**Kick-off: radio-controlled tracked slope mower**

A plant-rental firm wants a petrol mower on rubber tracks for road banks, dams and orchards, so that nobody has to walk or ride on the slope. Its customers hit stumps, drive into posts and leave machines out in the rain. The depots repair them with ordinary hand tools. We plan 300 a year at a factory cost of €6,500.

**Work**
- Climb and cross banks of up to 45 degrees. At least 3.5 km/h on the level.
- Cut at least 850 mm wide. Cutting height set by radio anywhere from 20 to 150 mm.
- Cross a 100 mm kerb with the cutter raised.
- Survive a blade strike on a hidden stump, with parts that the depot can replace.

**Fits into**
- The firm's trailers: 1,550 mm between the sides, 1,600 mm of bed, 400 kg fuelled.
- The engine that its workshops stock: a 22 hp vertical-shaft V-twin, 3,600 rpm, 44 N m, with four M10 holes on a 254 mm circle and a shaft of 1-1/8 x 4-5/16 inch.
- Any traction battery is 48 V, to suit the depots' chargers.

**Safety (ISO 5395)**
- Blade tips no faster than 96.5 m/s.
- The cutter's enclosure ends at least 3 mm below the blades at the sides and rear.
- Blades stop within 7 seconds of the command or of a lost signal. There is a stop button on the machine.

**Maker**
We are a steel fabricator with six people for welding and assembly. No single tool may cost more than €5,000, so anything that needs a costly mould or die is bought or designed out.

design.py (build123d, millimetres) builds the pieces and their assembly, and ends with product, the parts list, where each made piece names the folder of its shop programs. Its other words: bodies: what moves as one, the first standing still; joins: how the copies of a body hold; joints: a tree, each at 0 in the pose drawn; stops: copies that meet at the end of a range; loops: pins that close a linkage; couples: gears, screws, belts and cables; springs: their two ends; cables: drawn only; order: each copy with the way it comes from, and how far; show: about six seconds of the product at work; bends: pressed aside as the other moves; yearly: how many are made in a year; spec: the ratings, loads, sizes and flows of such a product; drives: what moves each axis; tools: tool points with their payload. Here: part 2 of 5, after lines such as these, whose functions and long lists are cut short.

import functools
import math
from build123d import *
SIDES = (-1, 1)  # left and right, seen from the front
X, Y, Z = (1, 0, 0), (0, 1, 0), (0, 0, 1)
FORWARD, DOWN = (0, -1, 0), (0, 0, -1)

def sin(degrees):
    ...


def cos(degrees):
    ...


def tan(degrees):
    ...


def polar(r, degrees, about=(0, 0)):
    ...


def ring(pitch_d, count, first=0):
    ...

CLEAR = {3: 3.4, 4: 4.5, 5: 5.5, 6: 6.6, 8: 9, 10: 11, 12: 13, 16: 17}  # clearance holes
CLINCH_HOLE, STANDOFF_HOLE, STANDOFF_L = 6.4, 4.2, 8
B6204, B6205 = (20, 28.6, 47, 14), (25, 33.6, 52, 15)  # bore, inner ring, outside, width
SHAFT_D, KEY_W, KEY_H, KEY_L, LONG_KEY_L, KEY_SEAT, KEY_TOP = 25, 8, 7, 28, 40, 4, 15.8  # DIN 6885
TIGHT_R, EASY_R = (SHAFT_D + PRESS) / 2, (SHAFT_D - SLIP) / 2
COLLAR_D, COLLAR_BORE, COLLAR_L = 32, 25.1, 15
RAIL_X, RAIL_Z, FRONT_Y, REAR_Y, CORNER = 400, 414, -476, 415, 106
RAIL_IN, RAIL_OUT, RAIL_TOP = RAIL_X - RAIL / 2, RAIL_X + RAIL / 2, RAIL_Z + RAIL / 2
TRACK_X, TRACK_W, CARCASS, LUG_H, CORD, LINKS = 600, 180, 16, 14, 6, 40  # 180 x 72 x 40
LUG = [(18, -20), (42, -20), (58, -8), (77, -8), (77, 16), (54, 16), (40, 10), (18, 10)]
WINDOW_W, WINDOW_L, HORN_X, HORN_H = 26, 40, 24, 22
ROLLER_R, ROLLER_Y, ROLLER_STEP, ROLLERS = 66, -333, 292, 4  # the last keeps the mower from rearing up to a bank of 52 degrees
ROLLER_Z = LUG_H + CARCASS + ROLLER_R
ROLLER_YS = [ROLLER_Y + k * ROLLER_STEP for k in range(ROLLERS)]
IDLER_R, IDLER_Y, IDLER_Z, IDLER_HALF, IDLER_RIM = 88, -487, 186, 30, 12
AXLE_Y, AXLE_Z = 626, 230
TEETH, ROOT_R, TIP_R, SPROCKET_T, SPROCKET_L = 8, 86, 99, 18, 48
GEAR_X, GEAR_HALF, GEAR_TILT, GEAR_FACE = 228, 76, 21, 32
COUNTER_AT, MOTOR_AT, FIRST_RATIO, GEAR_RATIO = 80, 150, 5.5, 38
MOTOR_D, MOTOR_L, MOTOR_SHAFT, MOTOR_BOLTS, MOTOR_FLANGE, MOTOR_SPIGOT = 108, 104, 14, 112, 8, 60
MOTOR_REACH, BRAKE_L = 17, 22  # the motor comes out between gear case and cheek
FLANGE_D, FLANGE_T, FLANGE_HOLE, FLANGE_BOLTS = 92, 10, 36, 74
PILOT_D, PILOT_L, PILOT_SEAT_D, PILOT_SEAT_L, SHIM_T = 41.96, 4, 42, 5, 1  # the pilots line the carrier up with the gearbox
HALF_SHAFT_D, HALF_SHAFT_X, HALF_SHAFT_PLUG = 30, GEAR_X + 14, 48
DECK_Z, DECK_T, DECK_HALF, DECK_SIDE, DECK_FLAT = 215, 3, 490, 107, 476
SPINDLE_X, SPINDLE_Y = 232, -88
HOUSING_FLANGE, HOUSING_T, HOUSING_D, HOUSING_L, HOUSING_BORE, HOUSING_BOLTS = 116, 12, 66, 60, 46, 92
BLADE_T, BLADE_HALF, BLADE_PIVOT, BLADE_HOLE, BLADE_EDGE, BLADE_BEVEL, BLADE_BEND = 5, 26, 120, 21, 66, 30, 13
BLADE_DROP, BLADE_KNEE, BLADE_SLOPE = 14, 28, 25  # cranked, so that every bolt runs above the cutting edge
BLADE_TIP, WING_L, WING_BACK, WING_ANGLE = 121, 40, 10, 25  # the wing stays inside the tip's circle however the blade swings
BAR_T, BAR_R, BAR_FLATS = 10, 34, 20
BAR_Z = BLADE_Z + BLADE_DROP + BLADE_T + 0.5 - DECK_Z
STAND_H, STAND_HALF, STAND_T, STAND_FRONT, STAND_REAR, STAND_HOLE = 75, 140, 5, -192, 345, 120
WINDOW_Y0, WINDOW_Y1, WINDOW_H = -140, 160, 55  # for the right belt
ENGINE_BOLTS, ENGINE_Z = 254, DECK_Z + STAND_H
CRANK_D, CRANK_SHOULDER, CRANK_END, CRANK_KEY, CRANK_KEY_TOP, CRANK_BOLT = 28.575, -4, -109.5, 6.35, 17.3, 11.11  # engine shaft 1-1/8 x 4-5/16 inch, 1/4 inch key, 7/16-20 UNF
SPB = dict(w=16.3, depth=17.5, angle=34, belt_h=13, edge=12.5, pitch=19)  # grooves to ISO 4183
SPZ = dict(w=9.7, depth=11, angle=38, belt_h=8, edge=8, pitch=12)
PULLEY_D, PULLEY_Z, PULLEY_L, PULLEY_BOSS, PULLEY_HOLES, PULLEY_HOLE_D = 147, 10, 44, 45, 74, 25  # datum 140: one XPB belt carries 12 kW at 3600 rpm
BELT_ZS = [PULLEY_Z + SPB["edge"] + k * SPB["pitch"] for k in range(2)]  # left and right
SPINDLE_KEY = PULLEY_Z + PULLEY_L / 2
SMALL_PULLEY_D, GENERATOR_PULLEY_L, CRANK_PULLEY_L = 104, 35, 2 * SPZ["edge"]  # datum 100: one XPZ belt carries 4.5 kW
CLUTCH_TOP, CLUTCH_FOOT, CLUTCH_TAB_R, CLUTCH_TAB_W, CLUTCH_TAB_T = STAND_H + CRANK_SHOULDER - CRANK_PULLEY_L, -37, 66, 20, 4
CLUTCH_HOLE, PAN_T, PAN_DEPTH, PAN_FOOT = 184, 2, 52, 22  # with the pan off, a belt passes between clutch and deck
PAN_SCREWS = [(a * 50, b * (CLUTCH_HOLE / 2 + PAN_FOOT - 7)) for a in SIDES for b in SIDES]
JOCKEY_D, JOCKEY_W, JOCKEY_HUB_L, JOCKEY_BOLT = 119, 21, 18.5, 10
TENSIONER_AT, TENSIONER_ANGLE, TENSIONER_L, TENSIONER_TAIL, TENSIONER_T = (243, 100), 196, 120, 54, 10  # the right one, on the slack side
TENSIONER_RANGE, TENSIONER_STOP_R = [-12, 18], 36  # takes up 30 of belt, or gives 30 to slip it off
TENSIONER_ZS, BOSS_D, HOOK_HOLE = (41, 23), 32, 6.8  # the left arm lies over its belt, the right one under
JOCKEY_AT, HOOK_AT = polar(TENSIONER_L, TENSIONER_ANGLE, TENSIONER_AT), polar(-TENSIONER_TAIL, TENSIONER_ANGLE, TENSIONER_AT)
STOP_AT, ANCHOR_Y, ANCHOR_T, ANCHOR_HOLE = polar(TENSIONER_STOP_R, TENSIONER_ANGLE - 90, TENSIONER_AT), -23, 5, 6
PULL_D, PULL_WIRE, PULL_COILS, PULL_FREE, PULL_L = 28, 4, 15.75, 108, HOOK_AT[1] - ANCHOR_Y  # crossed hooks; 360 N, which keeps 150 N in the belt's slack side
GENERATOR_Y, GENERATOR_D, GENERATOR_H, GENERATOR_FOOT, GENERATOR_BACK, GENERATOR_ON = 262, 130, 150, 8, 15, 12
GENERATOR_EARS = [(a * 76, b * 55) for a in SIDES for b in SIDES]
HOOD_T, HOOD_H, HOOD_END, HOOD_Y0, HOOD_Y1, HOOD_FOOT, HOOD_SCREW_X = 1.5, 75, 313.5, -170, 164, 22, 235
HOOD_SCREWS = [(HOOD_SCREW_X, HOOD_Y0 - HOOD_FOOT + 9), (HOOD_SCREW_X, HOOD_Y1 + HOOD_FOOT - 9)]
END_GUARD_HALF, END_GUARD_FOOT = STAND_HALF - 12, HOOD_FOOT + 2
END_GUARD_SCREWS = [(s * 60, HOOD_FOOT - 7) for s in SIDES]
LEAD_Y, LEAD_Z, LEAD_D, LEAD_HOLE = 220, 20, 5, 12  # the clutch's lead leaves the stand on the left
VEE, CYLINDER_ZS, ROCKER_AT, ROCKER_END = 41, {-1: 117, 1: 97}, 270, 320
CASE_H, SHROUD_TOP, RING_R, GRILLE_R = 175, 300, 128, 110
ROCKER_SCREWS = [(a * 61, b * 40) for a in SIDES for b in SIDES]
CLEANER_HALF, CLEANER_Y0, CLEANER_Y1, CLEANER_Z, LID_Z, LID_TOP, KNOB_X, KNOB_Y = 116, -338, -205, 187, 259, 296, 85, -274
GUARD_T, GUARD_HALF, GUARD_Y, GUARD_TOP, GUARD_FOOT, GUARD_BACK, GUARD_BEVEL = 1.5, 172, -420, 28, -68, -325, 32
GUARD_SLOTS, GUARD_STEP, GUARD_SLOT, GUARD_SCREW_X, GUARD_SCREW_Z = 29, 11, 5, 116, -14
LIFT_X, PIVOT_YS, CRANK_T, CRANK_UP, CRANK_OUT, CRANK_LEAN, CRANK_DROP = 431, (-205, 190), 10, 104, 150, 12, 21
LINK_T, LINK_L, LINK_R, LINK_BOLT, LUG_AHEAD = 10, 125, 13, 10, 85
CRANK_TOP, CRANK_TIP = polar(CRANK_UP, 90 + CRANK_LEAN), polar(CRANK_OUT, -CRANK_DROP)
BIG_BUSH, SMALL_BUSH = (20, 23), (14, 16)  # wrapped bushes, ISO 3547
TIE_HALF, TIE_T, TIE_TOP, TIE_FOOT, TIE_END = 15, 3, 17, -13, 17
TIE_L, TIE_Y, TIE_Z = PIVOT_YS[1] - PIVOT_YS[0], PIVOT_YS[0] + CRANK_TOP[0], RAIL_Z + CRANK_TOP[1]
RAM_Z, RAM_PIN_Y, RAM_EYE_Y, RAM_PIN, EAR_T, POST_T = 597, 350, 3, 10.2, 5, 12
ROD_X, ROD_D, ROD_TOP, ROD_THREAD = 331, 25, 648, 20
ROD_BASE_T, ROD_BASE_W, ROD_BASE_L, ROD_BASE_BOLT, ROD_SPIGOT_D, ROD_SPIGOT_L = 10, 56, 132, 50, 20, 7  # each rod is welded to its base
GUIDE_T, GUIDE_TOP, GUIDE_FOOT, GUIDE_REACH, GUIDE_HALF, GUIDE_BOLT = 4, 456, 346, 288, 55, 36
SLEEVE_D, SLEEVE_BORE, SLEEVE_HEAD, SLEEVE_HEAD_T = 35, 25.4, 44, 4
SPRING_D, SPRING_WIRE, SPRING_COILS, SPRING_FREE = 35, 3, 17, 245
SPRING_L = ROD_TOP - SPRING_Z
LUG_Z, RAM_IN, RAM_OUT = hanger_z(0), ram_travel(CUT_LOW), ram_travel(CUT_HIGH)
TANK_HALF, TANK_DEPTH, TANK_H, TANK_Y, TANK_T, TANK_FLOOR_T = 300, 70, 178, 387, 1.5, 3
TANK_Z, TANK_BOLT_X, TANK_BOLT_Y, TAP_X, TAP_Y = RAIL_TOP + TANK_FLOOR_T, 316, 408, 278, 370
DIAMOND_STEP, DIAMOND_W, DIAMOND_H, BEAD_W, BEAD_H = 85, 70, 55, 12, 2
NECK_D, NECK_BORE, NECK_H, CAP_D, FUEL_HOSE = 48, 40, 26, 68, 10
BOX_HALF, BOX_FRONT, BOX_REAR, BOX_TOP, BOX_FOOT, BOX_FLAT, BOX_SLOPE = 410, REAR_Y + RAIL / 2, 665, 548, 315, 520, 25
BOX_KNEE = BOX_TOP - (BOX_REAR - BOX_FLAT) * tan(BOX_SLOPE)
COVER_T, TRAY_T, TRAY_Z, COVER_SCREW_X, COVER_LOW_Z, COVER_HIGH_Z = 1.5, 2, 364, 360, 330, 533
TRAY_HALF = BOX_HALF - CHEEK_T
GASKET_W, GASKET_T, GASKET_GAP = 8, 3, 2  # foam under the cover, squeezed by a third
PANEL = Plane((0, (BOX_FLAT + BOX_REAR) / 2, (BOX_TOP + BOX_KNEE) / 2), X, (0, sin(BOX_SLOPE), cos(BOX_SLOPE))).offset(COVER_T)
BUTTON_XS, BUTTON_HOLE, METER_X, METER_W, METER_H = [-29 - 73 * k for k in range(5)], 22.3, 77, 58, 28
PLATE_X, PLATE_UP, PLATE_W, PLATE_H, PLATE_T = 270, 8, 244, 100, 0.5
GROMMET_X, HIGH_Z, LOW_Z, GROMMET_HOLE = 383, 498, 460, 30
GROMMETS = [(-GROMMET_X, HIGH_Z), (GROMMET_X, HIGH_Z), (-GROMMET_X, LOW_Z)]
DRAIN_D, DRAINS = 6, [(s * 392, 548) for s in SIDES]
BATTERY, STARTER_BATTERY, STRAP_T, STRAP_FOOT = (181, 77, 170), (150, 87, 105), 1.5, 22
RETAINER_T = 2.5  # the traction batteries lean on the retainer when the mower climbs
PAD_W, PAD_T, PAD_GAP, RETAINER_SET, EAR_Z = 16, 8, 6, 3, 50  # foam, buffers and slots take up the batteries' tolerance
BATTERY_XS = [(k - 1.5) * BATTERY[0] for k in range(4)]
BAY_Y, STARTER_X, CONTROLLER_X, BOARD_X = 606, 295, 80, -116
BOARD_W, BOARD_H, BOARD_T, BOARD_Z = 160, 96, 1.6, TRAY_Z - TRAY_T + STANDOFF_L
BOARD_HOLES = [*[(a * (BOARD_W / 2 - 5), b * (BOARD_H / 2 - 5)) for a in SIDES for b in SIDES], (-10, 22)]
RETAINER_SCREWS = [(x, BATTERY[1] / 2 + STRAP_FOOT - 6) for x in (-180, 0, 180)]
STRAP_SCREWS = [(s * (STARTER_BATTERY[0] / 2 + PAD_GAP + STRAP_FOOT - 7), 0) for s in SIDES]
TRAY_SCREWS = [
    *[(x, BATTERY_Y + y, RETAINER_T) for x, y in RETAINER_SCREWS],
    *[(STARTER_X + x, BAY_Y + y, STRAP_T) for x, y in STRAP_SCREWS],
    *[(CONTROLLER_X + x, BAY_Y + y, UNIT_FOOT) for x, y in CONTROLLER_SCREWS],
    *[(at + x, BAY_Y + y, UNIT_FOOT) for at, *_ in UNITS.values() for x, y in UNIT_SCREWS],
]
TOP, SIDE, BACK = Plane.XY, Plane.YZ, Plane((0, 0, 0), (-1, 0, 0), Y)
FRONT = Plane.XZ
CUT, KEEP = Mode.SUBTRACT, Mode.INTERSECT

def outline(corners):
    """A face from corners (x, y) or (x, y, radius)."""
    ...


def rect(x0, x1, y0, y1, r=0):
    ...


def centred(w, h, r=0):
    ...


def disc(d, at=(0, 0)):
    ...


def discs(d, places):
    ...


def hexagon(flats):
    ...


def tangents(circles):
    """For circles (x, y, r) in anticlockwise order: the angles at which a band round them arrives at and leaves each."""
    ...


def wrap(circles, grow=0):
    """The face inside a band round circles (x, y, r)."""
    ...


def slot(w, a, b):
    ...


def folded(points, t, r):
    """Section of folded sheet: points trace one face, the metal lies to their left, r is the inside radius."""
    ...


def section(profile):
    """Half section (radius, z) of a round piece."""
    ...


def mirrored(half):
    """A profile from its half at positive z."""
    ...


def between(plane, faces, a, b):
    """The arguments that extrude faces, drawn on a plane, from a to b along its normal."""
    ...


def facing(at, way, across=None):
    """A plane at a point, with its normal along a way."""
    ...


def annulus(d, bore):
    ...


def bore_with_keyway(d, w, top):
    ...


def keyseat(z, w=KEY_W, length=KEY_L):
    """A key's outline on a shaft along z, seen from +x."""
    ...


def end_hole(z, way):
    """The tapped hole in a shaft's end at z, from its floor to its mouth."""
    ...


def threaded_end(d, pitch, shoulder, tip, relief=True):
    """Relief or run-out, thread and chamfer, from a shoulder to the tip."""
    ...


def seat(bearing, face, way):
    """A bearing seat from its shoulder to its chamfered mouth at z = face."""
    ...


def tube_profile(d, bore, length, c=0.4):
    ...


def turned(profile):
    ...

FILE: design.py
def make_engine_stand():
    """Carries engine and generator over the belts"""
    t, sides_from, flap = STAND_T, STAND_FRONT + 2 * STAND_T + 2, STAND_HALF - 2 * STAND_T - 2
    with BuildPart() as p:
        extrude(**between(BACK, folded([(STAND_HALF, 0), (STAND_HALF, STAND_H), (-STAND_HALF, STAND_H), (-STAND_HALF, 0)], t, t), sides_from, STAND_REAR))
        extrude(**between(SIDE, folded([(sides_from + 1, STAND_H), (STAND_FRONT, STAND_H), (STAND_FRONT, 0)], t, t), -flap, flap))
        for s in SIDES:
            belt_way = outline([(s * WINDOW_Y0, -1), (s * WINDOW_Y1, -1), (s * WINDOW_Y1, WINDOW_H, 12), (s * WINDOW_Y0, WINDOW_H, 12)])
            extrude(**between(SIDE, belt_way, s * (STAND_HALF - t), s * STAND_HALF), mode=CUT)
        extrude(**between(SIDE, disc(LEAD_HOLE, (LEAD_Y, LEAD_Z)), -STAND_HALF, t - STAND_HALF), mode=CUT)
        holes = [disc(STAND_HOLE), slot(STAND_HOLE, (0, GENERATOR_Y - GENERATOR_BACK), (0, GENERATOR_Y + GENERATOR_ON)), *discs(CLEAR[10], ring(ENGINE_BOLTS, 4, 45))]  # engine base: 4 holes on a 254 circle
        holes += discs(CLEAR[8], [(x, GENERATOR_Y + y) for x, y in GENERATOR_EARS])
        extrude(**between(TOP, holes, STAND_H - t, STAND_H), mode=CUT)
    return p.part


def make_belt_hood():
    """Covers a spindle's pulley and its tensioner"""
    t, y0, y1 = HOOD_T, HOOD_Y0, HOOD_Y1
    with BuildPart() as p:
        hat = folded([(y1 + HOOD_FOOT, t), (y1, t), (y1, HOOD_H), (y0, HOOD_H), (y0, t), (y0 - HOOD_FOOT, t)], t, t)
        extrude(**between(SIDE, hat, STAND_HALF + 5, HOOD_END - 6))
        extrude(**between(FRONT, folded([(HOOD_END, 2), (HOOD_END, HOOD_H), (HOOD_END - 7, HOOD_H)], t, t), -y1 + 5, -y0 - 5))
        extrude(**between(SIDE, centred(ROD_BASE_L + 6, 2 * (ROD_BASE_T + 6), 4), HOOD_END - t, HOOD_END), mode=CUT)  # over the rod's base
        extrude(**between(TOP, discs(CLEAR[5], HOOD_SCREWS), 0, t), mode=CUT)
    return p.part


def make_clutch_pan():
    """Keeps the grass from the clutch, and holds its tab against turning; origin on the deck's underside"""
    t, half, floor = PAN_T, CLUTCH_HOLE / 2 + PAN_T, -PAN_DEPTH
    with BuildPart() as p:
        hat = folded([(-half - PAN_FOOT, -t), (-half, -t), (-half, floor), (half, floor), (half, -t), (half + PAN_FOOT, -t)], t, t)
        extrude(**between(SIDE, hat, 2 * t + 1 - half, half - 2 * t - 1))
        extrude(**between(FRONT, folded([(-half, -1), (-half, floor), (half, floor), (half, -1)], t, t), 2 * t + 1 - half, half - 2 * t - 1))
        extrude(**between(TOP, discs(CLEAR[5], PAN_SCREWS), -t, 0), mode=CUT)
        extrude(**between(TOP, Pos(0, CLUTCH_TAB_R) * centred(CLUTCH_TAB_W + 1, CLUTCH_TAB_T + 2, 0.5), floor, floor + t), mode=CUT)
    return p.part


def make_belt_guard():
    """Closes the engine stand at the rear"""
    with BuildPart() as p:
        extrude(**between(SIDE, folded([(0.5, STAND_H - 2), (0.5, 0), (END_GUARD_FOOT, 0)], HOOD_T, HOOD_T), -END_GUARD_HALF, END_GUARD_HALF))
        extrude(**between(TOP, discs(CLEAR[5], END_GUARD_SCREWS), 0, HOOD_T), mode=CUT)
    return p.part


def make_deck_lug():
    """Origin on its pin"""
    foot = DECK_Z - LUG_Z
    with BuildPart() as p:
        extrude(**between(TOP, outline([(-24, foot), (24, foot), (12, 15, 14), (-12, 15, 14)]), -CRANK_T / 2, CRANK_T / 2))
        Hole(LINK_BOLT / 2)
    return p.part


def make_silencer_guard():
    """In the engine's coordinates."""
    bevel = facing((0, GUARD_Y + GUARD_BEVEL / 2, GUARD_TOP - GUARD_BEVEL / 2), (0, -sin(45), cos(45)))
    front = facing((0, GUARD_Y, 0), FORWARD)
    xs = [(k - (GUARD_SLOTS - 1) / 2) * GUARD_STEP for k in range(GUARD_SLOTS)]
    with BuildPart() as p:
        shape = folded([(GUARD_Y, GUARD_FOOT), (GUARD_Y, GUARD_TOP - GUARD_BEVEL), (GUARD_Y + GUARD_BEVEL, GUARD_TOP), (GUARD_BACK, GUARD_TOP)], GUARD_T, GUARD_T)
        extrude(**between(SIDE, shape, -GUARD_HALF, GUARD_HALF))
        extrude(**between(bevel, [slot(GUARD_SLOT, (x, -12), (x, 12)) for x in xs], -1, 3), mode=CUT)
        extrude(**between(front, [slot(GUARD_SLOT, (x, GUARD_FOOT + 12), (x, GUARD_SCREW_Z - 12)) for x in xs], -1, 3), mode=CUT)
        extrude(**between(front, discs(CLEAR[5], [(s * GUARD_SCREW_X, GUARD_SCREW_Z) for s in SIDES]), -1, 3), mode=CUT)
    return p.part



HOUSING_SKIN = [(HOUSING_FLANGE / 2, -HOUSING_T), (HOUSING_D / 2 + 2, -HOUSING_T, 4), (HOUSING_D / 2, -HOUSING_L)]
SPINDLE_HOUSING = [(HOUSING_BORE / 2, -B6205[3]), *seat(B6205, 0, 1), (HOUSING_FLANGE / 2, 0), *HOUSING_SKIN, *seat(B6205, -HOUSING_L, -1)[::-1], (HOUSING_BORE / 2, B6205[3] - HOUSING_L)]
SPINDLE_TOP, SPINDLE_FOOT, SPINDLE_COLLAR = PULLEY_Z + PULLEY_L - 1, BAR_Z + 0.5, -DECK_T - HOUSING_L
SPINDLE = [
    *end_hole(SPINDLE_FOOT, -1), (SHAFT_D / 2 - 0.6, SPINDLE_FOOT), (SHAFT_D / 2, SPINDLE_FOOT + 0.6), (SHAFT_D / 2, BAR_Z + BAR_T), (COLLAR_D / 2, BAR_Z + BAR_T),
    (COLLAR_D / 2, SPINDLE_COLLAR), (TIGHT_R, SPINDLE_COLLAR), (TIGHT_R, -DECK_T), (EASY_R, 2 - DECK_T), (EASY_R, SPINDLE_TOP - 1), (EASY_R - 1, SPINDLE_TOP), *end_hole(SPINDLE_TOP, 1)[::-1],
]


def make_spindle_housing():
    with BuildPart() as p:
        revolve(section(SPINDLE_HOUSING), Axis.Z)
        with PolarLocations(HOUSING_BOLTS / 2, 4, 45):
            Hole(10 / 2)
    return p.part


def make_spindle():
    with BuildPart() as p:
        revolve(section(SPINDLE), Axis.Z)
        extrude(**between(SIDE, keyseat(SPINDLE_KEY), SHAFT_D / 2 - KEY_SEAT, SHAFT_D), mode=CUT)
        flats = [rect(-SHAFT_D, SHAFT_D, s * BAR_FLATS / 2, s * SHAFT_D) for s in SIDES]
        extrude(**between(TOP, flats, SPINDLE_FOOT, BAR_Z + BAR_T), mode=CUT)
    return p.part


SPINDLE_SPACER_L, PULLEY_COLLAR_L = HOUSING_L - 2 * B6205[3], PULLEY_Z + DECK_T


def make_pulley_collar():
    return turned(tube_profile(COLLAR_D, COLLAR_BORE, PULLEY_COLLAR_L))


def make_spindle_spacer():
    return turned(tube_profile(COLLAR_D, COLLAR_BORE, SPINDLE_SPACER_L))


def vee(groove, d, z, depth="depth"):
    """A groove in a pulley of diameter d, or as deep as its belt."""
    r, w, deep = d / 2, groove["w"] / 2, groove[depth]
    floor = w - deep * tan(groove["angle"] / 2)
    return [(r, z - w), (r - deep, z - floor), (r - deep, z + floor), (r, z + w)]


def pulley_profile(groove, d, bore, length):
    r, rim = d / 2, 2 * groove["edge"]
    boss = [(PULLEY_BOSS / 2, rim), (PULLEY_BOSS / 2, length - 1), (PULLEY_BOSS / 2 - 1, length)] if length > rim else []
    return [(bore / 2, 0.6), (bore / 2 + 0.6, 0), (r - 0.6, 0), (r, 0.6), *vee(groove, d, rim / 2), (r, rim - 0.6), (r - 0.6, rim), *boss, (bore / 2 + 0.6, length), (bore / 2, length - 0.6)]


PULLEYS = {"cutter": (SPB, PULLEY_D, SHAFT_D, PULLEY_L), "generator": (SPZ, SMALL_PULLEY_D, SHAFT_D, GENERATOR_PULLEY_L), "crank": (SPZ, SMALL_PULLEY_D, CRANK_D, CRANK_PULLEY_L)}


def make_pulley():
    with BuildPart() as p:
        revolve(section(pulley_profile(*PULLEYS["cutter"])), Axis.Z)
        extrude(**between(TOP, rect(0, KEY_TOP, -KEY_W / 2, KEY_W / 2), 0, PULLEY_L), mode=CUT)
        with PolarLocations(PULLEY_HOLES / 2, 6, 30):
            Hole(PULLEY_HOLE_D / 2)
    return p.part


def make_generator_pulley():
    with BuildPart() as p:
        revolve(section(pulley_profile(*PULLEYS["generator"])), Axis.Z)
        extrude(**between(TOP, rect(0, KEY_TOP, -KEY_W / 2, KEY_W / 2), 0, GENERATOR_PULLEY_L), mode=CUT)
    return p.part


def make_crank_pulley():
    with BuildPart() as p:
        revolve(section(pulley_profile(*PULLEYS["crank"])), Axis.Z)
        extrude(**between(TOP, rect(0, CRANK_KEY_TOP, -CRANK_KEY / 2, CRANK_KEY / 2), 0, CRANK_PULLEY_L), mode=CUT)
    return p.part


def make_tensioner_arm():
    """Origin on its pivot, x toward the jockey pulley; the ends of its slot are its stops."""
    play = math.degrees((CLEAR[12] - 12) / 2 / TENSIONER_STOP_R)
    first, last = -90 - TENSIONER_RANGE[1] + play, -90 - TENSIONER_RANGE[0] - play
    with BuildPart() as p:
        with BuildSketch(Plane.XY.offset(-TENSIONER_T / 2)):
            add(wrap([(-TENSIONER_TAIL, 0, 9), (0, 0, 13)]))
            add(wrap([(0, 0, 24), (TENSIONER_L, 0, 14)]))
            add(wrap([(0, 0, 24), *[(*polar(TENSIONER_STOP_R, a), 18) for a in (first, last)]]))
            with BuildLine(mode=Mode.PRIVATE):
                way = CenterArc((0, 0), TENSIONER_STOP_R, first, last - first)
            SlotArc(way, CLEAR[12], mode=CUT)
        extrude(amount=TENSIONER_T)
        for x, d in ((-TENSIONER_TAIL, HOOK_HOLE), (0, BOSS_D + 0.3), (TENSIONER_L, JOCKEY_BOLT)):
            with Locations((x, 0)):
                Hole(d / 2)
    return p.part


def make_tensioner_boss():
    with BuildPart() as p:
        extrude(**between(TOP, annulus(BOSS_D, BIG_BUSH[1]), 0, PULLEY_L))
    return p.part


def make_spring_anchor():
    """Origin on the deck, under the holes for the left and the right spring."""
    top, foot = max(TENSIONER_ZS) + 8, PULLEY_Z - 3
    with BuildPart() as p:
        extrude(**between(TOP, outline([(-36, 0), (32, 0), (32, foot, 3), (8, foot, 3), (8, top, 6), (-16, top, 6), (-16, foot, 3), (-36, foot, 3)]), -ANCHOR_T / 2, ANCHOR_T / 2))
        with Locations([(0, z) for z in TENSIONER_ZS]):
            Hole(ANCHOR_HOLE / 2)
    return p.part


def make_tensioner_spring():
    with BuildPart() as p:
        extrude(**between(TOP, annulus(PULL_D, PULL_D - 2 * PULL_WIRE), 0, PULL_L))
    return p.part


def make_blade_bar():
    with BuildPart() as p:
        extrude(**between(TOP, wrap([(-BLADE_PIVOT, 0, 20), (0, 0, BAR_R), (BLADE_PIVOT, 0, 20), (0, 0, BAR_R)]), 0, BAR_T))
        with BuildSketch():
            Circle(SHAFT_D / 2 + 0.2)
            Rectangle(2 * SHAFT_D, BAR_FLATS + 0.4, mode=KEEP)
        extrude(amount=BAR_T, mode=CUT)
        with GridLocations(2 * BLADE_PIVOT, 0, 2, 1):
            Hole(12.5 / 2)
    return p.part


def make_blade():
    """Swings on its bush; the edge leads at -y, and the wing behind it lifts the grass."""
    wing_root, wing_to, ankle = 14, BLADE_TIP - WING_BACK, BLADE_KNEE + BLADE_DROP / tan(BLADE_SLOPE)
    with BuildPart() as p:
        extrude(**between(FRONT, folded([(-BLADE_HALF, BLADE_DROP), (BLADE_KNEE, BLADE_DROP), (ankle, 0), (BLADE_TIP, 0)], BLADE_T, BLADE_BEND), -BLADE_HALF, BLADE_HALF))
        plan = outline([(-BLADE_HALF, -BLADE_HALF, BLADE_HALF), (BLADE_TIP, -BLADE_HALF), (BLADE_TIP, 4), (BLADE_EDGE, 4, 3), (BLADE_EDGE, wing_root, 3), (BLADE_KNEE - 7, wing_root, 3),
                        (8, BLADE_HALF, 15), (-BLADE_HALF, BLADE_HALF, BLADE_HALF)])
        extrude(**between(TOP, plan, 0, BLADE_DROP + BLADE_T), mode=KEEP)
        extrude(**between(SIDE, folded([(3, 0), (wing_root, 0), polar(30, WING_ANGLE, (wing_root, 0))], BLADE_T, BLADE_BEND), wing_to - WING_L, wing_to))
        bevel = outline([(-BLADE_HALF, 0), (-BLADE_HALF + 2 * BLADE_T / tan(BLADE_BEVEL), 2 * BLADE_T), (-BLADE_HALF, 2 * BLADE_T)])
        extrude(**between(SIDE, bevel, BLADE_EDGE, BLADE_TIP), mode=CUT)
        Hole(BLADE_HOLE / 2)
    return p.part


def hat_profile(bolt, d, length, head_d, head_t):
    """A pivot sleeve that its bolt clamps; z = 0 is the end of the journal."""
    bore, top = bolt / 2 + 0.1, length + head_t
    return [(bore, 0), (d / 2 - 0.4, 0), (d / 2, 0.4), (d / 2, length), (head_d / 2, length), (head_d / 2, top - 0.5), (head_d / 2 - 0.5, top), (bore, top)]


HATS = {  # bolt, journal, its length, head, its thickness
    "blade": (12, 19.95, BLADE_T + 1, 30, 3),
    "tensioner": (10, BIG_BUSH[0] - 0.06, PULLEY_L + 1, 38, PULLEY_Z - 0.5),
    "crank": (12, BIG_BUSH[0] - 0.06, LIFT_X - RAIL_OUT + CRANK_T / 2 + 0.5, 30, 3),
    "link": (10, SMALL_BUSH[0] - 0.06, LINK_T + 1, 22, 4),
    "tie": (10, SMALL_BUSH[0] - 0.06, CRANK_T / 2 + 0.3, 20, TIE_HALF - TIE_T - CRANK_T / 2 - 0.6),
}
HAT_L = {name: h[2] + h[4] for name, h in HATS.items()}


def make_blade_sleeve():
    return turned(hat_profile(*HATS["blade"]))


def make_tensioner_sleeve():
    return turned(hat_profile(*HATS["tensioner"]))


# ---------------------------------------------------------------- lift


def make_crank_sleeve():
    return turned(hat_profile(*HATS["crank"]))


def make_link_sleeve():
    return turned(hat_profile(*HATS["link"]))


def make_tie_sleeve():
    return turned(hat_profile(*HATS["tie"]))


def make_bell_crank():
    with BuildPart() as p:
        extrude(**between(TOP, [wrap([(0, 0, 25), (*CRANK_TOP, 13)]), wrap([(0, 0, 25), (*CRANK_TIP, LINK_R)])], -CRANK_T / 2, CRANK_T / 2))
        fillet(p.edges().filter_by(Axis.Z).sort_by_distance((*polar(30, 40), 0))[0], 45)
        for at, d in (((0, 0), BIG_BUSH[1]), (CRANK_TOP, SMALL_BUSH[1]), (CRANK_TIP, LINK_BOLT)):
            with Locations(at):
                Hole(d / 2)
    return p.part


def make_hanger_link():
    with BuildPart() as p:
        extrude(**between(TOP, slot(2 * LINK_R, (0, 0), (LINK_L, 0)), -LINK_T / 2, LINK_T / 2))
        with Locations((0, 0), (LINK_L, 0)):
            Hole(SMALL_BUSH[1] / 2)
    return p.part


def make_tie_bar():
    """A channel over both cranks of one side; origin on the front pin."""
    with BuildPart() as p:
        extrude(**between(BACK, folded([(TIE_HALF, TIE_FOOT), (TIE_HALF, TIE_TOP), (-TIE_HALF, TIE_TOP), (-TIE_HALF, TIE_FOOT)], TIE_T, TIE_T), -TIE_END, TIE_L + TIE_END))
        extrude(**between(SIDE, discs(RAM_PIN, [(0, 0), (TIE_L, 0)]), -TIE_HALF, TIE_HALF), mode=CUT)
    return p.part


def make_tie_ear():
    """Origin on the actuator's front pin."""
    foot = TIE_Z - RAM_Z - 5
    with BuildPart() as p:
        extrude(**between(TOP, outline([(-32, foot, 4), (32, foot, 4), (11, 14, 13), (-11, 14, 13)]), 0, EAR_T))
        Hole(RAM_PIN / 2)
    return p.part


ROD_L, ROD_TIP = ROD_TOP - DECK_Z - ROD_BASE_T, 29
GUIDE_ROD = [
    (0, -ROD_SPIGOT_L), (ROD_SPIGOT_D / 2 - 1, -ROD_SPIGOT_L), (ROD_SPIGOT_D / 2, 1 - ROD_SPIGOT_L), (ROD_SPIGOT_D / 2, 0), (ROD_D / 2, 0),
    (ROD_D / 2, ROD_L - 0.6), (ROD_D / 2 - 0.6, ROD_L), *threaded_end(ROD_THREAD, 2.5, ROD_L, ROD_L + ROD_TIP), (0, ROD_L + ROD_TIP),
]
SLEEVE_CLIP_Z, SLEEVE_GROOVE_D, SLEEVE_GROOVE_W, SLEEVE_CLIP_T = GUIDE_FOOT - GUIDE_TOP - 0.1, 33, 1.85, 1.5  # DIN 471 35 x 1.5
SLEEVE_END = GUIDE_FOOT - GUIDE_TOP - 7
GUIDE_SLEEVE = [
    (SLEEVE_BORE / 2, SLEEVE_END + 1), (SLEEVE_BORE / 2 + 1, SLEEVE_END), (SLEEVE_D / 2 - 1, SLEEVE_END), (SLEEVE_D / 2, SLEEVE_END + 1),
    (SLEEVE_D / 2, SLEEVE_CLIP_Z - SLEEVE_GROOVE_W), (SLEEVE_GROOVE_D / 2, SLEEVE_CLIP_Z - SLEEVE_GROOVE_W), (SLEEVE_GROOVE_D / 2, SLEEVE_CLIP_Z), (SLEEVE_D / 2, SLEEVE_CLIP_Z),
    (SLEEVE_D / 2, 0), (SLEEVE_HEAD / 2, 0), (SLEEVE_HEAD / 2, SLEEVE_HEAD_T), (SLEEVE_BORE / 2, SLEEVE_HEAD_T),
]


def make_guide_rod():
    return turned(GUIDE_ROD)


def make_rod_base():
    with BuildPart() as p:
        extrude(**between(TOP, centred(ROD_BASE_W, ROD_BASE_L, 6), 0, ROD_BASE_T))
        Hole(ROD_SPIGOT_D / 2 + 0.15)
        with GridLocations(0, 2 * ROD_BASE_BOLT, 1, 2):
            Hole(CLEAR[10] / 2)
    return p.part


def make_guide_bracket():
    """Origin on the guide rod's axis, in the top face."""
    web, reach, foot = RAIL_IN - ROD_X, GUIDE_REACH - ROD_X, GUIDE_FOOT - GUIDE_TOP
    with BuildPart() as p:
        extrude(**between(FRONT, folded([(reach, foot), (web, foot), (web, 0), (reach, 0)], GUIDE_T, GUIDE_T), -GUIDE_HALF, GUIDE_HALF))
        plan = outline([(web + 1, -GUIDE_HALF), (web + 1, GUIDE_HALF), (web - 26, GUIDE_HALF, 10), (reach, 28, 8), (reach, -28, 8), (web - 26, -GUIDE_HALF, 10)])
        extrude(**between(TOP, plan, foot, 0), mode=KEEP)
        Hole(SLEEVE_D / 2 + 0.2)
        extrude(**between(SIDE, discs(CLEAR[8], [(s * GUIDE_BOLT, RAIL_Z - GUIDE_TOP) for s in SIDES]), web - GUIDE_T, web), mode=CUT)
    return p.part


def make_guide_sleeve():
    return turned(GUIDE_SLEEVE)


def make_deck_spring():
    with BuildPart() as p:
        extrude(**between(TOP, annulus(SPRING_D, SPRING_D - 2 * SPRING_WIRE), 0, SPRING_L))
    return p.part


# ---------------------------------------------------------------- tank


def beads(z):
    """Three linked diamond beads that stand on the level z."""
    def diamond(x, grow, level):
        f = 1 + grow * math.hypot(DIAMOND_W, DIAMOND_H) / (DIAMOND_W * DIAMOND_H)
        return TOP.offset(level) * outline([(x - DIAMOND_W * f, 0), (x, -DIAMOND_H * f), (x + DIAMOND_W * f, 0), (x, DIAMOND_H * f)])

    rings = []
    for x in (-DIAMOND_STEP, 0, DIAMOND_STEP):
        with BuildPart() as p:
            loft([diamond(x, BEAD_W / 2, z), diamond(x, 1.5, z + BEAD_H)], ruled=True)
            loft([diamond(x, -BEAD_W / 2, z), diamond(x, -1.5, z + BEAD_H)], ruled=True, mode=CUT)
        rings.append(p.part)
    return rings


TANK_FACE = [(-TANK_HALF, -TANK_H / 2), (TANK_HALF, -TANK_H / 2), (TANK_HALF, TANK_H / 2, 2 * TANK_T), (-TANK_HALF, TANK_H / 2, 2 * TANK_T)]


def make_tank_wall():
    with BuildPart() as p:
        extrude(**between(TOP, outline(TANK_FACE), 0, TANK_T))
        add(beads(TANK_T))
        add(beads(0), mode=CUT)
    return p.part

def make_tank_hood():
    half = TANK_DEPTH / 2 - TANK_T
    with BuildPart() as p:
        extrude(**between(BACK, folded([(TANK_HALF, 0), (TANK_HALF, TANK_H), (-TANK_HALF, TANK_H), (-TANK_HALF, 0)], TANK_T, TANK_T), -half, half))
        Hole(NECK_BORE / 2)
    return p.part


def make_tank_floor():
    foot, half = TANK_BOLT_X + 14, TANK_DEPTH / 2 + 3
    with BuildPart() as p:
        extrude(**between(TOP, centred(2 * foot, 2 * half, 6), -TANK_FLOOR_T, 0))
        with Locations([(s * TANK_BOLT_X, TANK_BOLT_Y - TANK_Y) for s in SIDES]):
            Hole(CLEAR[8] / 2)
        with Locations([(s * TAP_X, TAP_Y - TANK_Y) for s in SIDES]):
            Hole(CLEAR[12] / 2)
    return p.part


NECK_THREAD_Z = 8
FILLER_NECK = [(NECK_BORE / 2, 0), (25, 0), (25, NECK_THREAD_Z), *threaded_end(NECK_D, 2, NECK_THREAD_Z, NECK_H), (NECK_BORE / 2, NECK_H)]  # M48 x 2


def make_filler_neck():
    return turned(FILLER_NECK)


# ---------------------------------------------------------------- control box, drawn in the machine's coordinates

COVER_SCREWS = [*[((x, BOX_REAR, COVER_LOW_Z), Y) for x in (-COVER_SCREW_X, 0, COVER_SCREW_X)], *[((s * (GROMMET_X + 2), BOX_FRONT, COVER_HIGH_Z), FORWARD) for s in SIDES]]


def make_box_tray():
    with BuildPart() as p:
        shape = folded([(BOX_REAR, BOX_FOOT), (BOX_REAR, TRAY_Z), (BOX_FRONT + TRAY_T, TRAY_Z), (BOX_FRONT + TRAY_T, BOX_TOP - GASKET_GAP)], TRAY_T, TRAY_T)
        extrude(**between(SIDE, shape, -TRAY_HALF, TRAY_HALF))
        floor = [*discs(DRAIN_D, DRAINS), *discs(CLINCH_HOLE, [s[:2] for s in TRAY_SCREWS]), *discs(STANDOFF_HOLE, [(BOARD_X + x, BAY_Y + y) for x, y in BOARD_HOLES])]
        extrude(**between(TOP, floor, TRAY_Z - TRAY_T, TRAY_Z), mode=CUT)
        extrude(**between(facing((0, BOX_FRONT, 0), FORWARD), discs(GROMMET_HOLE, GROMMETS), -TRAY_T, 0), mode=CUT)
        for at, way in COVER_SCREWS:
            extrude(**between(facing(at, way), disc(CLINCH_HOLE), -TRAY_T, 0), mode=CUT)
    return p.part


def make_box_cover():
    with BuildPart() as p:
        shape = folded([(BOX_FRONT, COVER_HIGH_Z - 9), (BOX_FRONT, BOX_TOP), (BOX_FLAT, BOX_TOP), (BOX_REAR, BOX_KNEE), (BOX_REAR, BOX_FOOT)], COVER_T, COVER_T)
        extrude(**between(SIDE, shape, -BOX_HALF, BOX_HALF))
        extrude(**between(PANEL, [*discs(BUTTON_HOLE, [(x, 0) for x in BUTTON_XS]), Pos(METER_X, 0) * centred(METER_W, METER_H, 1)], -COVER_T, 0), mode=CUT)
        for at, way in COVER_SCREWS:
            extrude(**between(facing(at, way), disc(CLEAR[5]), 0, COVER_T), mode=CUT)
    return p.part


def make_data_plate():
    with BuildPart() as p:
        extrude(**between(TOP, centred(PLATE_W, PLATE_H, 4), 0, PLATE_T))
    return p.part


def make_battery_retainer():
    """Holds the four traction batteries against the front wall"""
    half, back, top, t = 2 * BATTERY[0] + PAD_GAP, BATTERY[1] / 2, BATTERY[2] + PAD_GAP, RETAINER_T
    with BuildPart() as p:
        extrude(**between(SIDE, folded([(back - 22, top), (back, top), (back, 0), (back + STRAP_FOOT + 5, 0)], t, t), -half + 8, half - 8))
        ears = folded([(-half, back - 30), (-half, back), (half, back), (half, back - 30)], t, t)
        extrude(**between(TOP, ears, EAR_Z - 20, EAR_Z + 20))
        extrude(**between(BACK, [Pos(x, top / 2) * centred(120, 100, 12) for x in BATTERY_XS], back, back + t), mode=CUT)
        extrude(**between(TOP, [slot(CLEAR[5], (x, y - RETAINER_SET), (x, y + RETAINER_SET)) for x, y in RETAINER_SCREWS], 0, t), mode=CUT)
    return p.part


STRAP_X, STRAP_Y, STRAP_TOP = STARTER_BATTERY[0] / 2 + PAD_GAP, STARTER_BATTERY[1] / 2 + PAD_GAP, STARTER_BATTERY[2] + PAD_GAP


def make_battery_strap():
    """Over the starter battery"""
    x, y, top, t = STRAP_X, STRAP_Y, STRAP_TOP, STRAP_T
    with BuildPart() as p:
        extrude(**between(FRONT, folded([(-x - STRAP_FOOT - 2, 0), (-x, 0), (-x, top), (x, top), (x, 0), (x + STRAP_FOOT + 2, 0)], t, t), -15, 15))
        extrude(**between(SIDE, folded([(-y, top - 28), (-y, top), (y, top), (y, top - 28)], t, t), -15, 15))
        extrude(**between(TOP, discs(CLEAR[5], STRAP_SCREWS), 0, t), mode=CUT)
    return p.part


def make_relay_board():
    """Turns the receiver's pulses and the panel's buttons into travel, lift, start, stop and blades, behind the power switch"""
    with BuildPart() as p:
        extrude(**between(TOP, centred(BOARD_W, BOARD_H), 0, BOARD_T))
        with Locations(BOARD_HOLES):
            Hole(3.2 / 2)
    return p.part


# ---------------------------------------------------------------- bought: track and belts

TRACK_WHEELS = [(AXLE_Y, AXLE_Z, ROOT_R), (IDLER_Y, IDLER_Z, IDLER_R), (ROLLER_YS[0], ROLLER_Z, ROLLER_R), (ROLLER_YS[-1], ROLLER_Z, ROLLER_R)]


def track_stations(offset):
    """A plane on the track's inner face for each link, its normal outward; a window lies level behind the sprocket."""
    cord = wrap(TRACK_WHEELS, CORD).outer_wire()
    start = cord.param_at_point((AXLE_Y + ROOT_R + CORD, AXLE_Z, 0))
    planes = []
    for k in range(LINKS):
        u = (start + (k + offset) / LINKS) % 1
        at, along = cord.position_at(u), cord.tangent_at(u)
        out = Vector(0, along.Y, -along.X)
        planes.append(Plane(Vector(0, at.X, at.Y) - out * CORD, X, out))
    return planes


def make_track():
    crown = CARCASS + LUG_H
    with BuildPart() as lug:
        root = [(u + (12 if u > 70 else -4 if u < 20 else 0), v + math.copysign(8, v)) for u, v in LUG]
        loft([TOP.offset(CARCASS - 6) * outline(root), TOP.offset(crown) * outline(LUG)], ruled=True)
        extrude(**between(TOP, [rect(u, u + 1.5, -30, 30) for u in (29, 47, 66)], crown - 2, crown), mode=CUT)  # sipes
    with BuildPart() as horn:
        loft([TOP.offset(3) * centred(18, 32), TOP.offset(-HORN_H) * centred(11, 12)], ruled=True)
    with BuildPart() as p:
        extrude(**between(SIDE, Face(wrap(TRACK_WHEELS, CARCASS).outer_wire(), [wrap(TRACK_WHEELS).outer_wire()]), -TRACK_W / 2, TRACK_W / 2))
        lugs = [at.location * Rot(0, 0, turn) * lug.part for offset, turn in ((0.25, 0), (0.75, 180)) for at in track_stations(offset)]
        add([*lugs, *[at.location * Pos(s * HORN_X, 0) * horn.part for at in track_stations(0.5) for s in SIDES]])
        add([Solid.make_box(WINDOW_W, WINDOW_L, crown, at.offset(-6)).moved(Location(-at.x_dir * WINDOW_W / 2 - at.y_dir * WINDOW_L / 2)) for at in track_stations(0)], mode=CUT)
        extrude(**between(TOP, centred(2 * TRACK_W, 2000), -5, 0), mode=CUT)  # the lugs flatten under the rollers
    return p.part


def v_belt(groove, wheels):
    """Round wheels (x, y, r) in anticlockwise order."""
    leave = tangents(wheels)[0][1]
    across = Plane((*wheels[0][:2], 0), (cos(leave), sin(leave), 0), (sin(leave), -cos(leave), 0))
    with BuildPart() as p:
        sweep(across * outline(vee(groove, 2 * wheels[0][2], 0, "belt_h")), wrap(wheels).outer_wire())
    return p.part


CUTTER_WHEELS = [(0, 0, PULLEY_D / 2), (SPINDLE_X, SPINDLE_Y, PULLEY_D / 2), (*JOCKEY_AT, JOCKEY_D / 2)]
GENERATOR_WHEELS = [(0, y, SMALL_PULLEY_D / 2) for y in (0, GENERATOR_Y)]
JOCKEY_Z = BELT_ZS[1] - TENSIONER_ZS[1] - TENSIONER_T / 2


def make_jockey_hub():
    """Stands on the arm at z = 0"""
    return turned([(5.1, 0), (10, 0), (10, JOCKEY_Z - 4), (16, JOCKEY_Z - 4), (16, JOCKEY_Z + 4), (10, JOCKEY_Z + 4), (10, JOCKEY_HUB_L), (5.1, JOCKEY_HUB_L)])


def make_jockey_pulley():
    """Two pressed halves round a bearing"""
    r, w = JOCKEY_D / 2, JOCKEY_W / 2
    half = [(r, w), (r - 3, w), (r - SPB["depth"] - 3, 2), (23, 2), (23, 5.7), (13, 5.7), (13, 4.1), (16.05, 4.1)]
    return turned([(p[0], p[1] + JOCKEY_Z) for p in [*vee(SPB, JOCKEY_D, 0), *mirrored(half)]])


# ---------------------------------------------------------------- bought: blade clutch, z from the deck's top

CLUTCH_HUB_R, FIELD_R, FIELD_TOP, FIELD_FOOT = 22.5, 68, -10, -32


def make_clutch_hub():
    """The hub with its rotor."""
    r, bore = CLUTCH_HUB_R, CRANK_D / 2
    with BuildPart() as p:
        revolve(section([(bore, CLUTCH_FOOT), (r + 5, CLUTCH_FOOT), (r + 5, FIELD_FOOT - 0.2), (r, FIELD_FOOT - 0.2), (r, FIELD_TOP + 0.2), (FIELD_R, FIELD_TOP + 0.2), (FIELD_R, 0), (r, 0),
                         (r, CLUTCH_TOP), (bore + 1, CLUTCH_TOP), (bore, CLUTCH_TOP - 1)]), Axis.Z)
        extrude(**between(TOP, rect(0, CRANK_KEY_TOP, -CRANK_KEY / 2, CRANK_KEY / 2), CLUTCH_FOOT, CLUTCH_TOP), mode=CUT)
    return p.part


def make_clutch_pulley():
    """Its armature is drawn pulled onto the rotor, as when mowing; without current it springs back onto the brake"""
    r, top = PULLEY_D / 2, PULLEY_Z + PULLEY_L
    grooves = [corner for z in BELT_ZS for corner in vee(SPB, PULLEY_D, z)]
    return turned([(CLUTCH_HUB_R, 0), (FIELD_R, 0), (FIELD_R, 5), (50, 5), (50, PULLEY_Z), (r, PULLEY_Z), *grooves, (r, top), (51, top), (51, top - 20), (CLUTCH_HUB_R, top - 20)])


def make_clutch_field():
    """The coil, the brake's cage and the tab that holds them still."""
    with BuildPart() as p:
        revolve(section([(CLUTCH_HUB_R + 0.05, FIELD_FOOT), (FIELD_R + 5, FIELD_FOOT, 3), (FIELD_R + 5, 8, 2), (58, 8), (58, 5.5), (FIELD_R + 2, 5.5), (FIELD_R + 2, FIELD_TOP), (CLUTCH_HUB_R + 0.05, FIELD_TOP)]), Axis.Z)
        extrude(**between(TOP, Pos(0, CLUTCH_TAB_R) * centred(CLUTCH_TAB_W, CLUTCH_TAB_T), FIELD_FOOT, -DECK_T - PAN_DEPTH - 3))
    return p.part


# ---------------------------------------------------------------- bought: axle gearbox and motor, z outward along the axle, x toward the motor

WHEEL_R = COUNTER_AT / (1 + FIRST_RATIO / GEAR_RATIO)
COUNTER_R = (MOTOR_AT - COUNTER_AT) / (1 + 1 / FIRST_RATIO)
CASE_BOLTS = [*[polar(78, a) for a in (90, 135, 180, 225, 270)], *[(COUNTER_AT, s * 72) for s in SIDES], *[polar(68, a, (MOTOR_AT, 0)) for a in (-70, 0, 70)]]
MOTOR_HOLES = ring(MOTOR_BOLTS, 4, 45)


def gear_case(outer):
    """One half of the split case, on the side z > 0 or z < 0."""
    s = 1 if outer else -1
    with BuildPart() as p:
        revolve(section([(r, s * z, c) for r, z, c in ((0, 0, 0), (75, 0, 0), (72, 22, 30), (45, 46, 8), (45, GEAR_HALF, 0), (PILOT_D / 2, GEAR_HALF, 0), (PILOT_D / 2, GEAR_HALF + PILOT_L - 0.5, 0), (PILOT_D / 2 - 0.5, GEAR_HALF + PILOT_L, 0), (0, GEAR_HALF + PILOT_L, 0))]), Axis.Z)
        extrude(**between(TOP, wrap([(COUNTER_AT, 0, 66), (MOTOR_AT, 0, 64)]), 0, s * GEAR_FACE))
        extrude(**between(TOP, wrap([(0, 0, 79), (MOTOR_AT, 0, 68)]), 0, s * 4))
        extrude(**between(TOP, wrap([(0, 0, 74), (MOTOR_AT, 0, 63)]), 0, s * 17))
        extrude(**between(TOP, discs(14, CASE_BOLTS), 0, s * 13))
        for a in (90, 135, 180, 225, 270):
            extrude(**between(Plane((0, 0, 0), (cos(a), sin(a), 0), (sin(a), -cos(a), 0)), outline([(40, s * 20), (71, s * 20), (71, s * 27), (46, s * 58), (40, s * 58)]), -2, 2))  # ribs
        extrude(**between(TOP, wrap([(0, 0, WHEEL_R + 2), (MOTOR_AT, 0, 58)]), 0, s * 13), mode=CUT)
        extrude(**between(TOP, [disc(30 if outer else 2 * COUNTER_R + 4, (COUNTER_AT, 0)), disc(36, (MOTOR_AT, 0))], 0, s * 26), mode=CUT)
        extrude(**between(TOP, discs(13, CASE_BOLTS), s * 13, s * 24), mode=CUT)
        extrude(**between(TOP, [disc(15.1, (COUNTER_AT, 0)), disc(20.1, (MOTOR_AT, 0))], 0, s * 30.2), mode=CUT)
        extrude(**between(TOP, disc(40.1), 0, s * 60.2), mode=CUT)
        extrude(**between(TOP, discs(6, CASE_BOLTS), 0, s * 13), mode=CUT)
        extrude(**between(TOP, discs(8, ring(FLANGE_BOLTS, 4, 45)), s * (GEAR_HALF - 16), s * GEAR_HALF), mode=CUT)
        if outer:
            extrude(**between(TOP, [disc(HALF_SHAFT_D + 3), disc(MOTOR_SHAFT + 2, (MOTOR_AT, 0))], 0, GEAR_HALF + PILOT_L), mode=CUT)
            extrude(**between(TOP, Pos(MOTOR_AT, 0) * annulus(MOTOR_SPIGOT + 0.05, MOTOR_SPIGOT - 12), GEAR_FACE - 3.5, GEAR_FACE), mode=CUT)
            extrude(**between(TOP, discs(6, [(MOTOR_AT + x, y) for x, y in MOTOR_HOLES]), GEAR_FACE - 12, GEAR_FACE), mode=CUT)
    return p.part


def make_gear_case_bolt():
    with BuildPart() as p:
        Cylinder(3, 26)
        for s in SIDES:
            extrude(**between(TOP, hexagon(10), s * 13, s * 17.5))
    return p.part


def make_gear_output():
    with BuildPart() as p:
        Cylinder(20, 120)
        Cylinder(WHEEL_R - 0.2, 22)
        extrude(**between(TOP, bore_with_keyway(SHAFT_D, KEY_W, KEY_TOP), HALF_SHAFT_X - GEAR_X - 2, 60), mode=CUT)
        revolve(section([(0, 59), (SHAFT_D / 2, 59), (SHAFT_D / 2 + 1, 60), (0, 60)]), Axis.Z, mode=CUT)
    return p.part


def make_gear_countershaft():
    pinion = COUNTER_AT - WHEEL_R - 0.2
    return turned([(0, -30), (7.5, -30), (7.5, -25), (COUNTER_R - 0.2, -25), (COUNTER_R - 0.2, -14), (pinion, -14), (pinion, 25), (7.5, 25), (7.5, 30), (0, 30)])


def flatted(d):
    with BuildSketch(mode=Mode.PRIVATE) as s:
        Circle(d / 2)
        Rectangle(d - 3, d, mode=KEEP)
    return s.sketch.face()


def make_gear_input():
    pinion = MOTOR_AT - COUNTER_AT - COUNTER_R - 0.2
    with BuildPart() as p:
        revolve(section([(0, -30), (10, -30), (10, -25.5), (pinion, -25.5), (pinion, -13), (10, -13), (10, 30), (0, 30)]), Axis.Z)
        extrude(**between(TOP, flatted(MOTOR_SHAFT + 0.04), 5, 30), mode=CUT)
    return p.part


MOTOR_PLUG_R = 62


def make_motor_stator():
    r = MOTOR_D / 2
    with BuildPart() as p:
        extrude(**between(TOP, [disc(MOTOR_D + 6), *discs(16, MOTOR_HOLES)], 0, MOTOR_FLANGE))
        extrude(**between(TOP, annulus(MOTOR_SPIGOT, MOTOR_SPIGOT - 10), -3, 0))
        extrude(**between(TOP, disc(MOTOR_D - 10), 0, MOTOR_L))
        extrude(**between(TOP, [Rot(0, 0, a) * rect(r - 6, r + 3, -1.5, 1.5) for a in range(0, 360, 10) if abs(a % 90 - 45) > 10], MOTOR_FLANGE, MOTOR_L))  # fins
        extrude(**between(TOP, rect(r - 8, MOTOR_PLUG_R, -14, 14, 2), MOTOR_L - 38, MOTOR_L))  # sockets
        revolve(section([(0, 0), (MOTOR_SHAFT / 2 + 0.05, 0), (MOTOR_SHAFT / 2 + 0.05, 14), (28, 14), (28, MOTOR_L - 14), (MOTOR_SHAFT / 2 + 0.05, MOTOR_L - 14), (MOTOR_SHAFT / 2 + 0.05, MOTOR_L), (0, MOTOR_L)]), Axis.Z, mode=CUT)
        extrude(**between(TOP, discs(CLEAR[6], MOTOR_HOLES), 0, MOTOR_FLANGE), mode=CUT)
    return p.part


def make_motor_rotor():
    with BuildPart() as p:
        extrude(**between(TOP, flatted(MOTOR_SHAFT), -MOTOR_REACH, -1))
        extrude(**between(TOP, disc(MOTOR_SHAFT), -1, MOTOR_L + 14))
        extrude(**between(TOP, disc(55), 14.2, MOTOR_L - 14.2))
        extrude(**between(TOP, disc(62), MOTOR_L + 6, MOTOR_L + 11))  # brake disc
    return p.part


def make_motor_brake():
    return turned([(MOTOR_SHAFT / 2 + 1, MOTOR_L), (41, MOTOR_L), (41, MOTOR_L + BRAKE_L, 5), (0, MOTOR_L + BRAKE_L), (0, MOTOR_L + 15), (9, MOTOR_L + 15), (9, MOTOR_L + 11.2), (32, MOTOR_L + 11.2), (32, MOTOR_L + 5.8), (MOTOR_SHAFT / 2 + 1, MOTOR_L + 5.8)])


# ---------------------------------------------------------------- bought: engine, z from its mounting face


def bank(s):
    """The plane across a cylinder's axis at the crankshaft, its normal toward the head."""
    return facing((0, 0, CYLINDER_ZS[s]), (s * sin(VEE), -cos(VEE), 0))


def rocker_ears():
    return [slot(18, (x * 0.7, y), (x, y)) for x, y in ROCKER_SCREWS]


def make_crankcase():
    with BuildPart() as p:
        extrude(**between(TOP, [disc(230), *discs(40, ring(ENGINE_BOLTS, 4, 45))], 0, 28))
        extrude(**between(TOP, outline([(-125, -95, 40), (125, -95, 40), (125, 135, 85), (-125, 135, 85)]), 22, CASE_H))
        for s in SIDES:
            extrude(**between(bank(s), centred(100, 92, 22), 60, ROCKER_AT))
            for at in range(140, ROCKER_AT - 10, 12):
                extrude(**between(bank(s), centred(126, 112, 18), at, at + 4))  # cooling fins
            extrude(**between(bank(s), rocker_ears(), ROCKER_AT - 32, ROCKER_AT))
        revolve(section([(0, 0), (17.55, 0), (17.55, 30), (95, 30), (95, CASE_H - 20), (17.55, CASE_H - 20), (17.55, CASE_H), (0, CASE_H)]), Axis.Z, mode=CUT)
        extrude(**between(TOP, discs(10, ring(ENGINE_BOLTS, 4, 45)), 0, 26), mode=CUT)
    return p.part


CRANK_KEY_Z, CRANK_KEY_L, CRANK_BOLT_L = CRANK_SHOULDER - 49, 90, 31.75


def make_crankshaft():
    with BuildPart() as p:
        revolve(section([(0, CRANK_END + 28), (CRANK_BOLT / 2, CRANK_END + 28), (CRANK_BOLT / 2, CRANK_END), (CRANK_D / 2 - 1, CRANK_END), (CRANK_D / 2, CRANK_END + 1), (CRANK_D / 2, CRANK_SHOULDER), (17.5, CRANK_SHOULDER),
                         (17.5, 30.2), (62, 30.2), (62, 55), (17.5, 55), (17.5, CASE_H - 45), (62, CASE_H - 45), (62, CASE_H - 20.2), (17.5, CASE_H - 20.2), (17.5, CASE_H + 10),
                         (112, CASE_H + 10), (112, CASE_H + 55), (25, CASE_H + 55), (25, CASE_H + 75), (0, CASE_H + 75)]), Axis.Z)
        extrude(**between(TOP, [Rot(0, 0, a) * outline([(58, 0), (106, 22), (105, 25), (57, 3)]) for a in range(0, 360, 20)], CASE_H + 54, SHROUD_TOP - 12))  # fan
        extrude(**between(SIDE, keyseat(CRANK_KEY_Z, CRANK_KEY, CRANK_KEY_L), CRANK_KEY_TOP - 0.2 - CRANK_KEY, CRANK_D), mode=CUT)
    return p.part


OIL = facing((171, 108, 246), (sin(24) * cos(32), sin(24) * sin(32), cos(24)))


def shroud_level(z, inset, shoulder):
    half = [(166 - inset - shoulder / 4, CLEANER_Y1, 14), (219 - inset - shoulder, -142 + inset / 2 - shoulder / 2, 24), (219 - inset - shoulder, -88, 70), (140 - inset - shoulder / 8, 156 - inset, 118 - inset)]
    return TOP.offset(z) * outline([*half, *[(-x, y, r) for x, y, r in reversed(half)]])


def make_shroud():
    levels = ((CASE_H, 0, 0), (254, 1, 0), (262, 3, 6), (SHROUD_TOP - 12, 7, 44), (SHROUD_TOP - 6, 12, 50), (SHROUD_TOP - 4, 20, 50))
    with BuildPart() as p:
        loft([shroud_level(*level) for level in levels], ruled=True)
        revolve(section([(0, SHROUD_TOP - 10), (RING_R + 8, SHROUD_TOP - 10), (RING_R + 3, SHROUD_TOP + 2), (0, SHROUD_TOP + 2)]), Axis.Z)
        extrude(**between(TOP, disc(62, (-128, 112)), CASE_H, CASE_H + 58))  # over the starter's pinion
        extrude(**between(TOP, disc(250), CASE_H + 3, SHROUD_TOP - 9), mode=CUT)
        extrude(**between(TOP, [disc(2 * GRILLE_R)], CASE_H, SHROUD_TOP + 2), mode=CUT)
        grooves = [slot(2.5, (s * x0, y0), (s * x1, y1)) for s in SIDES for x0, y0, x1, y1 in ((112, -84, 140, -108), (90, -108, 138, -146), (62, -128, 132, -180))]
        extrude(**between(TOP, grooves, SHROUD_TOP - 5.5, SHROUD_TOP - 3), mode=CUT)
        extrude(**between(TOP, outline([(-60, -192, 3), (60, -192, 3), (40, -150, 3), (-40, -150, 3)]), SHROUD_TOP - 5, SHROUD_TOP - 3), mode=CUT)  # recess for the label
        extrude(**between(OIL, disc(24), -120, 0), mode=CUT)
        extrude(**between(OIL, disc(54), -2, 30), mode=CUT)
    return p.part


def make_fan_ring():
    z = SHROUD_TOP + 2
    return turned([(GRILLE_R, z), (RING_R, z), (RING_R - 2, z + 9, 4), (GRILLE_R + 5, z + 10, 2), (GRILLE_R, z + 7)])


def make_fan_grille():
    with BuildPart() as p:
        with BuildSketch(Plane.XY.offset(SHROUD_TOP + 4)):
            for r in range(GRILLE_R, 28, -8):
                Circle(r)
                Circle(r - 3, mode=CUT)
            Circle(25)
            with PolarLocations(GRILLE_R / 2 + 9, 12, -6):
                Rectangle(GRILLE_R - 20, 3)
        extrude(amount=4)
    return p.part


def cleaner_level(z, grow, flare=8):
    """Its sides flare out into the shroud."""
    half = [(CLEANER_HALF + grow, CLEANER_Y0 - grow, 48), (CLEANER_HALF + grow, CLEANER_Y1 - 24, 20), (CLEANER_HALF + grow + flare, CLEANER_Y1, 0)]
    return TOP.offset(z) * outline([*half, *[(-x, y, r) for x, y, r in reversed(half)]])


def make_air_cleaner():
    with BuildPart() as p:
        loft([cleaner_level(CLEANER_Z, -8), cleaner_level(CLEANER_Z + 6, -3), cleaner_level(LID_Z, -1)], ruled=True)
    return p.part


def make_cleaner_lid():
    with BuildPart() as p:
        loft([cleaner_level(z, grow, 16) for z, grow in ((LID_Z, 2), (LID_TOP - 7, 1), (LID_TOP - 2, -2), (LID_TOP, -7))], ruled=True)
        extrude(**between(TOP, outline([(-56, -304, 6), (56, -304, 6), (56, -226, 6), (44, -212, 6), (-44, -212, 6), (-56, -226, 6)]), LID_TOP - 1, LID_TOP), mode=CUT)
    return p.part


def make_lid_knob():
    with BuildPart() as p:
        revolve(section([(0, 0), (17, 0), (16, 4, 1), (6, 5), (5, 12), (0, 12)]), Axis.Z)
        extrude(**between(FRONT, outline([(-8, 4), (8, 4), (11, 17, 2), (0, 12), (-11, 17, 2)]), -2.5, 2.5))
    return p.part


def make_rocker_cover():
    depth = ROCKER_END - ROCKER_AT
    with BuildPart() as p:
        loft([TOP.offset(z) * centred(w, h, r) for z, w, h, r in ((0, 106, 88, 8), (depth - 22, 102, 86, 8), (depth - 3, 66, 82, 7), (depth, 58, 76, 5))], ruled=True)
        extrude(**between(TOP, [centred(116, 96, 12), *rocker_ears()], 0, 5))
        extrude(**between(TOP, [rect(-54, 54, y - 1.2, y + 1.2) for y in range(-30, 31, 15)], 5, depth - 24))
        extrude(**between(TOP, [rect(x - 1.2, x + 1.2, -45.5, 45.5) for x in range(-24, 25, 16)], 5, depth - 24))
    return p.part


CARB_Y, CARB_SCREWS, SHIELD_SCREWS = -296, [(s * 44, z) for s in SIDES for z in (129, 157)], [(s * 27, 80) for s in SIDES]


def make_carburettor():
    with BuildPart() as p:
        extrude(**between(TOP, rect(-56, 56, CARB_Y, -232, 5), 116, CLEANER_Z))
        extrude(**between(TOP, disc(70, (0, CARB_Y + 18)), 104, 150))  # float bowl
        extrude(**between(TOP, rect(-38, 38, CARB_Y - 10, -250, 4), 62, 106))
        extrude(**between(TOP, [*discs(18, [(s * 66, -268) for s in SIDES]), rect(-66, 66, -272, -264)], 100, CLEANER_Z))
    return p.part


SHIELD_Y, SHIELD_T, SHIELD_PLATE_T = CARB_Y - 10, 1.5, 2
